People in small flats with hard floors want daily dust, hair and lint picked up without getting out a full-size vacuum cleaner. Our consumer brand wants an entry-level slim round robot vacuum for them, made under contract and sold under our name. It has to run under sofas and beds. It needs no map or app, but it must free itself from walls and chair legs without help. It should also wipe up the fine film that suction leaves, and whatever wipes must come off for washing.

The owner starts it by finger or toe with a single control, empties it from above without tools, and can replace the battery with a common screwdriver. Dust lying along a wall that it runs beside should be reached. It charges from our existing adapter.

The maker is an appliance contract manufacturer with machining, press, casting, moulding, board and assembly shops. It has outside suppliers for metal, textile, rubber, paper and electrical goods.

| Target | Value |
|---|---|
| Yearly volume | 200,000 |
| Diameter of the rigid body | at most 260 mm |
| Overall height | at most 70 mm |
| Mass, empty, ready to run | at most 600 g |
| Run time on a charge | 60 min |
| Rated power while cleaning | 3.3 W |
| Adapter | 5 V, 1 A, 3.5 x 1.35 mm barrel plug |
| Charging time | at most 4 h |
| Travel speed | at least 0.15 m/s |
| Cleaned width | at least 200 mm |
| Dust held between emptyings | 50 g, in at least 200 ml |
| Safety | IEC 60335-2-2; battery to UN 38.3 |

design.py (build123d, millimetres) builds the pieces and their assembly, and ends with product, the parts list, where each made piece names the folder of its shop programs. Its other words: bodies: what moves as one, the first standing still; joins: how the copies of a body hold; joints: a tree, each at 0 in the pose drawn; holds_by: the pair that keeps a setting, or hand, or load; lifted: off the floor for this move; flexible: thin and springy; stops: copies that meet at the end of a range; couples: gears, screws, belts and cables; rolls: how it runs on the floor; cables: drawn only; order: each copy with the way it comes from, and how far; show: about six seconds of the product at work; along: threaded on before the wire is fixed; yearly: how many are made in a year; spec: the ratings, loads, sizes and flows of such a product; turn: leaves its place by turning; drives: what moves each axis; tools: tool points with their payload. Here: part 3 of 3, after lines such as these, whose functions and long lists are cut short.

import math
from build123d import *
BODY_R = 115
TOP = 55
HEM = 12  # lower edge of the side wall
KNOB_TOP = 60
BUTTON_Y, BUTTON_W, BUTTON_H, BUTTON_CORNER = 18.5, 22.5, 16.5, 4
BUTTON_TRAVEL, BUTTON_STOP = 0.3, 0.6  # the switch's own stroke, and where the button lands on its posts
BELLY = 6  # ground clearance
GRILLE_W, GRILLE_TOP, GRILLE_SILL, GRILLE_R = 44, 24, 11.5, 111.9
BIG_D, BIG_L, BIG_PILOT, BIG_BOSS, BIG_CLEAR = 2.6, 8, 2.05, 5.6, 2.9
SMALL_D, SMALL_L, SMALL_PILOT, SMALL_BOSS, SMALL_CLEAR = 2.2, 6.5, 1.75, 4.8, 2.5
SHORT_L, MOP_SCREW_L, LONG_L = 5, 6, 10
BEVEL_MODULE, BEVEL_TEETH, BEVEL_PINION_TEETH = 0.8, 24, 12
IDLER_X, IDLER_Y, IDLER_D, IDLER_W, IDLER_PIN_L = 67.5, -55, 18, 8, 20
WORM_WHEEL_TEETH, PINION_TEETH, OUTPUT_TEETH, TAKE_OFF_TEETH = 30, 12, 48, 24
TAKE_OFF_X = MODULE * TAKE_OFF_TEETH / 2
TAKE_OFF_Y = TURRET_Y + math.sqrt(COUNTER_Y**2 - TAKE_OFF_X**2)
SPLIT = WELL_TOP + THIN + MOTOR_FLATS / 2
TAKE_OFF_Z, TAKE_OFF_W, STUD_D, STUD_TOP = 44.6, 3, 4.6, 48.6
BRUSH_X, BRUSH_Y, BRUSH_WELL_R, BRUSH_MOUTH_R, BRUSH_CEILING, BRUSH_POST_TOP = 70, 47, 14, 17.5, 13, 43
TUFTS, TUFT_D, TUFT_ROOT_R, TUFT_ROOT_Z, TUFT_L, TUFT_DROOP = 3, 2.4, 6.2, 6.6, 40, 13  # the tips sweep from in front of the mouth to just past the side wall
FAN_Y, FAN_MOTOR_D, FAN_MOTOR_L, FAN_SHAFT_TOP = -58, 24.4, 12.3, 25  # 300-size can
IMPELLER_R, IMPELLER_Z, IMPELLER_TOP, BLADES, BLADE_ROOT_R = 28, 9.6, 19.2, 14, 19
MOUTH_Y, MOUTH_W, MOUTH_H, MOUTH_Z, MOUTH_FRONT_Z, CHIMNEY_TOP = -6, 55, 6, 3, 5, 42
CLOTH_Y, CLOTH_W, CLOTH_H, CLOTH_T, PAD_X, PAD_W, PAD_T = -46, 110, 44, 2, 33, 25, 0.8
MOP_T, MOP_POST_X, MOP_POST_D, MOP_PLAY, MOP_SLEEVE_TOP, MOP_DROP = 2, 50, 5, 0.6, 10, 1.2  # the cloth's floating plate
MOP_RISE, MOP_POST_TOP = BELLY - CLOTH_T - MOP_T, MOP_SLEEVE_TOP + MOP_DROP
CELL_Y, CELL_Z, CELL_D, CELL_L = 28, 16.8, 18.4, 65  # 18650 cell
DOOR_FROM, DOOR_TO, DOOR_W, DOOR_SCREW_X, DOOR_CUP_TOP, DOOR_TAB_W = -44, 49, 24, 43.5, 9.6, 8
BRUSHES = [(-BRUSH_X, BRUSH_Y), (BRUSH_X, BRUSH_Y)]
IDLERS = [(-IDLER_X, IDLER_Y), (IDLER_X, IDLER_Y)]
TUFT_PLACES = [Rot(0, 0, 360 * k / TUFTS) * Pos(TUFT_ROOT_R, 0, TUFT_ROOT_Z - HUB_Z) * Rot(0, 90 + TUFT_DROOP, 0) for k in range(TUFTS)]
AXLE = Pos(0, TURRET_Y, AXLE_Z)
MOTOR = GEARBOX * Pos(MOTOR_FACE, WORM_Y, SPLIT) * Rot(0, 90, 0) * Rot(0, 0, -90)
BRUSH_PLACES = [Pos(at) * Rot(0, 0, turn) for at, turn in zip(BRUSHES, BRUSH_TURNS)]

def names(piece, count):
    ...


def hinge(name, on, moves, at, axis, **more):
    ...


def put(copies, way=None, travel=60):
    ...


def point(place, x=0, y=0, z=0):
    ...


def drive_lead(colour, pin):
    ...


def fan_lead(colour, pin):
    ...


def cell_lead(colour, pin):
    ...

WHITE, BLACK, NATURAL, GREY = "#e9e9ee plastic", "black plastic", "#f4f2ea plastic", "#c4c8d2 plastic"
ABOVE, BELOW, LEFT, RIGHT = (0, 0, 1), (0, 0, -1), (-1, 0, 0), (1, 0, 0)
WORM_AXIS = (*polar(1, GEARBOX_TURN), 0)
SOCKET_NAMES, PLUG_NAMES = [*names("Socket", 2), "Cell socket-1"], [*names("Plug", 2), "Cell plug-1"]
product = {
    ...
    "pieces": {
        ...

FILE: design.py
        "Socket": {"bought": "JST B2B-PH-K header, 2 pins, 2 A", "finish": NATURAL, "grams": 0.15},
        "Plug": {"bought": "JST PHR-2 plug, 2 A", "finish": NATURAL, "grams": 0.15},
        "Cell socket": {"bought": "JST B3B-PH-K header, 3 pins, 2 A", "finish": NATURAL, "grams": 0.2},
        "Cell plug": {"bought": "JST PHR-3 plug, 2 A", "finish": NATURAL, "grams": 0.2},
        "Charge socket": {"bought": "DC barrel socket 3.5 x 1.35, 5 V 1 A", "finish": BLACK, "grams": 0.6},
        "Charge lamp": {"bought": "3 mm red LED, right-angle leads, 2 V 5 mA", "finish": "red plastic", "grams": 0.1},
        "Thermistor": {"bought": "NTC thermistor 10k, leaded bead", "finish": BLACK, "grams": 0.1},
        **{f"{use} screw": {"bought": f"TAPPING {BIG_D}x{BIG_L}"} for use in ("Shell", "Volute")},
        "Gearbox screw": {"bought": f"TAPPING {BIG_D}x{LONG_L}"},
        **{f"{use} screw": {"bought": f"TAPPING {SMALL_D}x{SMALL_L}"} for use in ("Turret", "Clamp", "Board", "Door")},
        "Contact screw": {"bought": f"TAPPING {SMALL_D}x{SHORT_L}"},
        "Gear screw": {"bought": f"flange-head tapping screw {SMALL_D} x {SHORT_L}", "material": "steel", "finish": "zinc steel", "grams": 0.3,
                       "threads": [{"male": True, "d": SMALL_D, "pitch": -1, "from": [0, 0, 0], "to": [0, 0, -SHORT_L]}]},
        "Mop screw": {"bought": f"flange-head tapping screw {BIG_D} x {MOP_SCREW_L}", "material": "steel", "finish": "zinc steel", "grams": 0.6,
                      "threads": [{"male": True, "d": BIG_D, "pitch": -1, "from": [0, 0, 0], "to": [0, 0, -MOP_SCREW_L]}]},
    },
    "bodies": {
        "frame": ["Chassis-1"],
        "turret": ["Turret-1", "Turret cap-1", *names("Turret screw", 2)],
        "axle": ["Axle-1", "Bevel pinion-1", *names("Drive wheel", 2), *names("Tyre", 2)],
        "main shaft": ["Main shaft-1", "Output gear-1", "Bevel gear-1"],
        "countershaft": ["Countershaft-1", "Worm wheel-1", "Take-off gear-1"],
        "drive rotor": ["Drive motor shaft-1", "Worm-1"],
        "reversing gear": ["Reversing gear-1"],
        **{f"{side} brush": [f"Brush shaft-{k}", f"Brush pulley-{k}", f"Brush hub-{k}", *names("Tuft", 2 * TUFTS)[(k - 1) * TUFTS:k * TUFTS]] for k, side in ((1, "left"), (2, "right"))},
        "left idler": ["Idler-1"],
        "right idler": ["Idler-2"],
        "fan": ["Fan motor shaft-1", "Impeller-1"],
        "button": ["Button-1", "Switch plunger-1"],
        "mop": ["Mop plate-1", *names("Mop screw", 2), *names("Hook pad", 2), "Wiping cloth-1"],
    },
    "joins": [
        ["Cover-1", "Upper shell-1", "snap"],  # ramped, to be lifted at each emptying
        ["Bin lid-1", "Dust bin-1", "snap"],
        ["Filter ring-1", "Dust bin-1", "snap"],  # ramped, to be prised off for washing
        ["Fan gasket-1", "Volute cover-1", "glue"],
        ["Fan motor-1", "Chassis-1", "snap"],
        ["Impeller-1", "Fan motor shaft-1", "press"],
        ["Worm-1", "Drive motor shaft-1", "press"],
        ["Motor capacitor-1", "Drive motor-1", "solder"],
        ["Button-1", "Switch plunger-1", "rests"],
        *[[wheel, "Countershaft-1", "press"] for wheel in ("Worm wheel-1", "Take-off gear-1")],
        *[[wheel, "Main shaft-1", "press"] for wheel in ("Output gear-1", "Bevel gear-1")],
        *[[wheel, "Axle-1", "press"] for wheel in ("Bevel pinion-1", *names("Drive wheel", 2))],
        *[[f"Tyre-{k}", f"Drive wheel-{k}", "press"] for k in (1, 2)],  # stretched on, over a bead
        *[[pin, "Chassis-1", "snap"] for pin in names("Idler pin", 2)],
        *[[f"Brush pulley-{k}", f"Brush shaft-{k}", "press"] for k in (1, 2)],
        *[[f"Brush hub-{k}", f"Brush shaft-{k}", "snap"] for k in (1, 2)],  # ramped pips on spring arms, about 4 N on and 5 N off; the hexagon takes the torque
        *[[pad, "Mop plate-1", "glue"] for pad in names("Hook pad", 2)],
        *[["Wiping cloth-1", pad, "snap"] for pad in names("Hook pad", 2)],  # hook and loop, which peels off
        *[[bush, "Chassis-1", "press"] for bush in names("Brush bush", 4)],
        *[[tuft, f"Brush hub-{k // TUFTS + 1}", "press"] for k, tuft in enumerate(names("Tuft", 2 * TUFTS))],  # folded over a staple that bites into the hole
        *[[part, "Board-1", "solder"] for part in ("Switch-1", "Charge socket-1", "Charge lamp-1", "Thermistor-1", *SOCKET_NAMES)],
        *[[plug, socket, "press"] for plug, socket in zip(PLUG_NAMES, SOCKET_NAMES)],  # held by the connector's own friction lock
    ],
    "joints": [
        # The turret is journalled on the main shaft, and the bevel pair makes a differential of the two:
        # in the open the turret stands and the axle turns; at a wall the axle stands and the turret swings with the shaft.
        hinge("main shaft", "frame", "main shaft", point(AXLE), ABOVE),
        hinge("swivel", "main shaft", "turret", point(AXLE), ABOVE),
        hinge("axle", "turret", "axle", point(AXLE), LEFT),
        hinge("countershaft", "frame", "countershaft", (-TAKE_OFF_X, TAKE_OFF_Y, SPLIT), ABOVE),
        hinge("drive rotor", "frame", "drive rotor", point(MOTOR), WORM_AXIS),
        hinge("reversing gear", "frame", "reversing gear", (TAKE_OFF_X, TAKE_OFF_Y, TAKE_OFF_Z), ABOVE),
        *[hinge(f"{side} brush", "frame", f"{side} brush", (*at, BRUSH_CEILING), ABOVE) for side, at in zip(("left", "right"), BRUSHES)],
        *[hinge(f"{side} idler", "frame", f"{side} idler", (*at, IDLER_D / 2), LEFT) for side, at in zip(("left", "right"), IDLERS)],
        hinge("fan", "frame", "fan", (0, FAN_Y, IMPELLER_Z), ABOVE),
        {"name": "button", "type": "slide", "on": "frame", "moves": "button", "at": [0, BUTTON_Y, TOP], "axis": list(BELOW), "range": [0, BUTTON_TRAVEL], "holds_by": ["Switch plunger-1", "Switch-1"]},
        # The floor carries the mop; it drops onto its screws' heads when the robot is lifted.
        {"name": "mop", "type": "slide", "on": "frame", "moves": "mop", "at": [0, CLOTH_Y, BELLY], "axis": list(ABOVE), "range": [-MOP_DROP, MOP_RISE], "holds_by": "load", "lifted": True},
    ],
    "stops": [
        {"joint": "button", "at": BUTTON_TRAVEL, "between": ["Switch plunger-1", "Switch-1"]},
        {"joint": "mop", "at": -MOP_DROP, "between": ["Mop screw-1", "Chassis-1"]},
        {"joint": "mop", "at": MOP_RISE, "between": ["Mop plate-1", "Chassis-1"]},
    ],
    "couples": [
        {"follows": "axle", "drive": "swivel", "ratio": -BEVEL_TEETH / BEVEL_PINION_TEETH, "between": ["Bevel pinion-1", "Bevel gear-1"]},
        {"follows": "countershaft", "drive": "main shaft", "ratio": -OUTPUT_TEETH / PINION_TEETH, "between": ["Worm wheel-1", "Output gear-1"]},
        {"follows": "drive rotor", "drive": "countershaft", "ratio": WORM_WHEEL_TEETH, "between": ["Worm-1", "Worm wheel-1"]},
        {"follows": "reversing gear", "drive": "countershaft", "ratio": -1, "between": ["Reversing gear-1", "Take-off gear-1"]},
        {"follows": "left brush", "drive": "countershaft", "between": ["Brush pulley-1", "Take-off gear-1"], "belt": "Belt-1"},
        {"follows": "right brush", "drive": "reversing gear", "between": ["Brush pulley-2", "Reversing gear-1"], "belt": "Belt-2"},
    ],
    # The drive motor gives 1.1 mN m rated and 4 stalled; 120 to 1 at 42 % reaches the main shaft, and the axle turns twice as fast with half that torque.
    "drives": [
        {"joint": "main shaft", "by": ["Drive motor-1", "Drive motor shaft-1"], "rated": 0.055, "peak": 0.2, "speed": 400},
        {"joint": "fan", "by": ["Fan motor-1", "Fan motor shaft-1"], "rated": 0.001, "peak": 0.003, "speed": 48000},
    ],
    "tools": [{"on": "Dust bin-1", "at": [0, MOUTH_Y, MOUTH_Z], "payload_kg": 0.05}],
    "rolls": {"along": [0, 1, 0], "wheels": [["axle", *names("Tyre", 2)], ["left idler", "Idler-1"], ["right idler", "Idler-2"]], "driven_by": "axle"},
    # Rails: 5 V 0.5 A from the charge socket feeds the charger and its lamp; the cell gives 3.7 V, 0.9 A running and 2 A at a start,
    # since the controller starts the fan before the drive; the protection trips at 2.5 A.
    # Cell: contacts, pair to BT1, fuse F1, protection U2 with Q3 and Q4; its thermistor is on the charger U1.
    # Drive motor, 0.4 A: Q1, pair from J2. Fan motor, 0.5 A: Q2, pair from J3.
    # Shunts R15 and R16 give the controller U3 the motors' current: 45 mV running, about 95 mV with either jammed. Above 70 mV for a second it cuts both.
    # It reads the cell through R19, and stops at 3.2 V.
    "cables": [route(colour, pin) for route in (drive_lead, fan_lead, cell_lead) for colour, pin in (("red", 1), ("black", -1))],
    "order": [
        put("Chassis-1"),
        put("Gearbox case-1", ABOVE),
        {"group": "main shaft", "steps": [put("Main shaft-1"), put("Output gear-1", ABOVE, 20)]},
        put("@main shaft", ABOVE),
        {"group": "countershaft", "steps": [put("Countershaft-1"), put("Worm wheel-1", BELOW, 20)]},
        put("@countershaft", ABOVE),
        {"group": "drive motor", "steps": [put(["Drive motor-1", "Drive motor shaft-1"]), put("Worm-1", WORM_AXIS, 20), put("Motor capacitor-1", ABOVE, 20)]},
        put("@drive motor", ABOVE),
        put("Gearbox lid-1", ABOVE),
        put(names("Gearbox screw", 3), ABOVE),
        put("Thrust washer-1", BELOW),
        put("Turret-1", BELOW),
        put("Bevel gear-1", BELOW),
        *[{"group": f"wheel {k}", "steps": [put(f"Drive wheel-{k}"), put(f"Tyre-{k}", way, 20)]} for k, way in ((1, LEFT), (2, RIGHT))],
        {"group": "axle", "steps": [put("Axle-1"), put("Bevel pinion-1", RIGHT, 30), put("@wheel 1", LEFT, 20), put("@wheel 2", RIGHT, 20)]},
        put("@axle", BELOW),
        put("Turret cap-1", BELOW),
        put(names("Turret screw", 2), BELOW),
        *[step for k in (1, 2) for step in ({"group": f"idler {k}", "steps": [put(f"Idler-{k}"), put(f"Idler pin-{k}", RIGHT, 25)]}, put(f"@idler {k}", BELOW))],
        {"group": "mop", "steps": [put("Mop plate-1"), put(names("Hook pad", 2), BELOW, 20)]},
        put("@mop", BELOW),
        put(names("Mop screw", 2), ABOVE),
        put("Scraper lip-1", ABOVE),
        put("Clamp strip-1", ABOVE),
        put(names("Clamp screw", 3), ABOVE),
        put(["Fan motor-1", "Fan motor shaft-1"], ABOVE),
        put("Impeller-1", ABOVE),
        put("Volute cover-1", ABOVE),
        put(names("Volute screw", 4), ABOVE),
        put("Fan gasket-1", ABOVE),
        put(names("Brush bush", 4)[:2], BELOW),
        put(names("Brush bush", 4)[2:], ABOVE),
        put(names("Brush shaft", 2), BELOW),
        put(names("Brush pulley", 2), ABOVE),
        put("Take-off gear-1", ABOVE),
        put("Reversing gear-1", ABOVE),
        put("Gear screw-1", ABOVE),
        put(names("Belt", 2), ABOVE),  # stretched over the pulleys' flanges
        put(names("Cell contact", 2), ABOVE),
        put(names("Contact screw", 2), ABOVE),
        {"group": "board", "steps": [put("Board-1"), put(["Switch-1", "Switch plunger-1"], ABOVE, 20), put(["Charge socket-1", "Charge lamp-1", *SOCKET_NAMES], ABOVE, 20), put("Thermistor-1", BELOW, 20)]},
        put("@board", ABOVE),
        put(names("Board screw", 3), ABOVE),
        put(PLUG_NAMES, ABOVE),
        put("Button-1", ABOVE),
        put("Exhaust grille-1", ABOVE),
        put("Upper shell-1", ABOVE),
        put(names("Shell screw", 6), BELOW),
        put("Cell-1", BELOW),
        {**put("Battery door-1", BELOW), "turn": {"at": [DOOR_FROM, CELL_Y, BELLY], "axis": [0, 1, 0], "angle": 50}},
        put("Door screw-1", BELOW),
        {"group": "bin", "steps": [put("Dust bin-1"), put("Filter-1", ABOVE), put("Filter ring-1", ABOVE), put("Bin lid-1", ABOVE)]},
        put("@bin", ABOVE),
        put("Cover-1", ABOVE),
        *[step for k, place in enumerate(BRUSH_PLACES) for step in (
            {"group": f"brush {k + 1}", "steps": [put(f"Brush hub-{k + 1}"), *[put(f"Tuft-{k * TUFTS + n + 1}", Plane(place * spoke).z_dir, 15) for n, spoke in enumerate(TUFT_PLACES)]]},
            put(f"@brush {k + 1}", BELOW))],
        put("Wiping cloth-1", BELOW),
    ],
    "show": [
        {"move": {"button": BUTTON_TRAVEL}, "seconds": 0.3},
        {"move": {"button": 0}, "seconds": 0.3},
        {"move": {"main shaft": 720, "swivel": -720, "fan": 5000}, "seconds": 2, "steady": True},
        {"move": {"main shaft": 1080, "fan": 8500}, "seconds": 1.4, "steady": True},
        {"move": {"main shaft": 1800, "swivel": -1440, "fan": 13500}, "seconds": 2, "steady": True},
    ],
    "spec": {
        "size": [2 * BODY_R, 2 * BODY_R, KNOB_TOP],
        "grams": 440,
        "volts": 3.7, "watts": 3.3, "run_hours": 1,
        "flows": [{"of": "air", "in": [0, MOUTH_Y, MOUTH_FRONT_Z + 1], "out": [2, -BODY_R + 1, (HEM + GRILLE_TOP) / 2]}],
    },
}
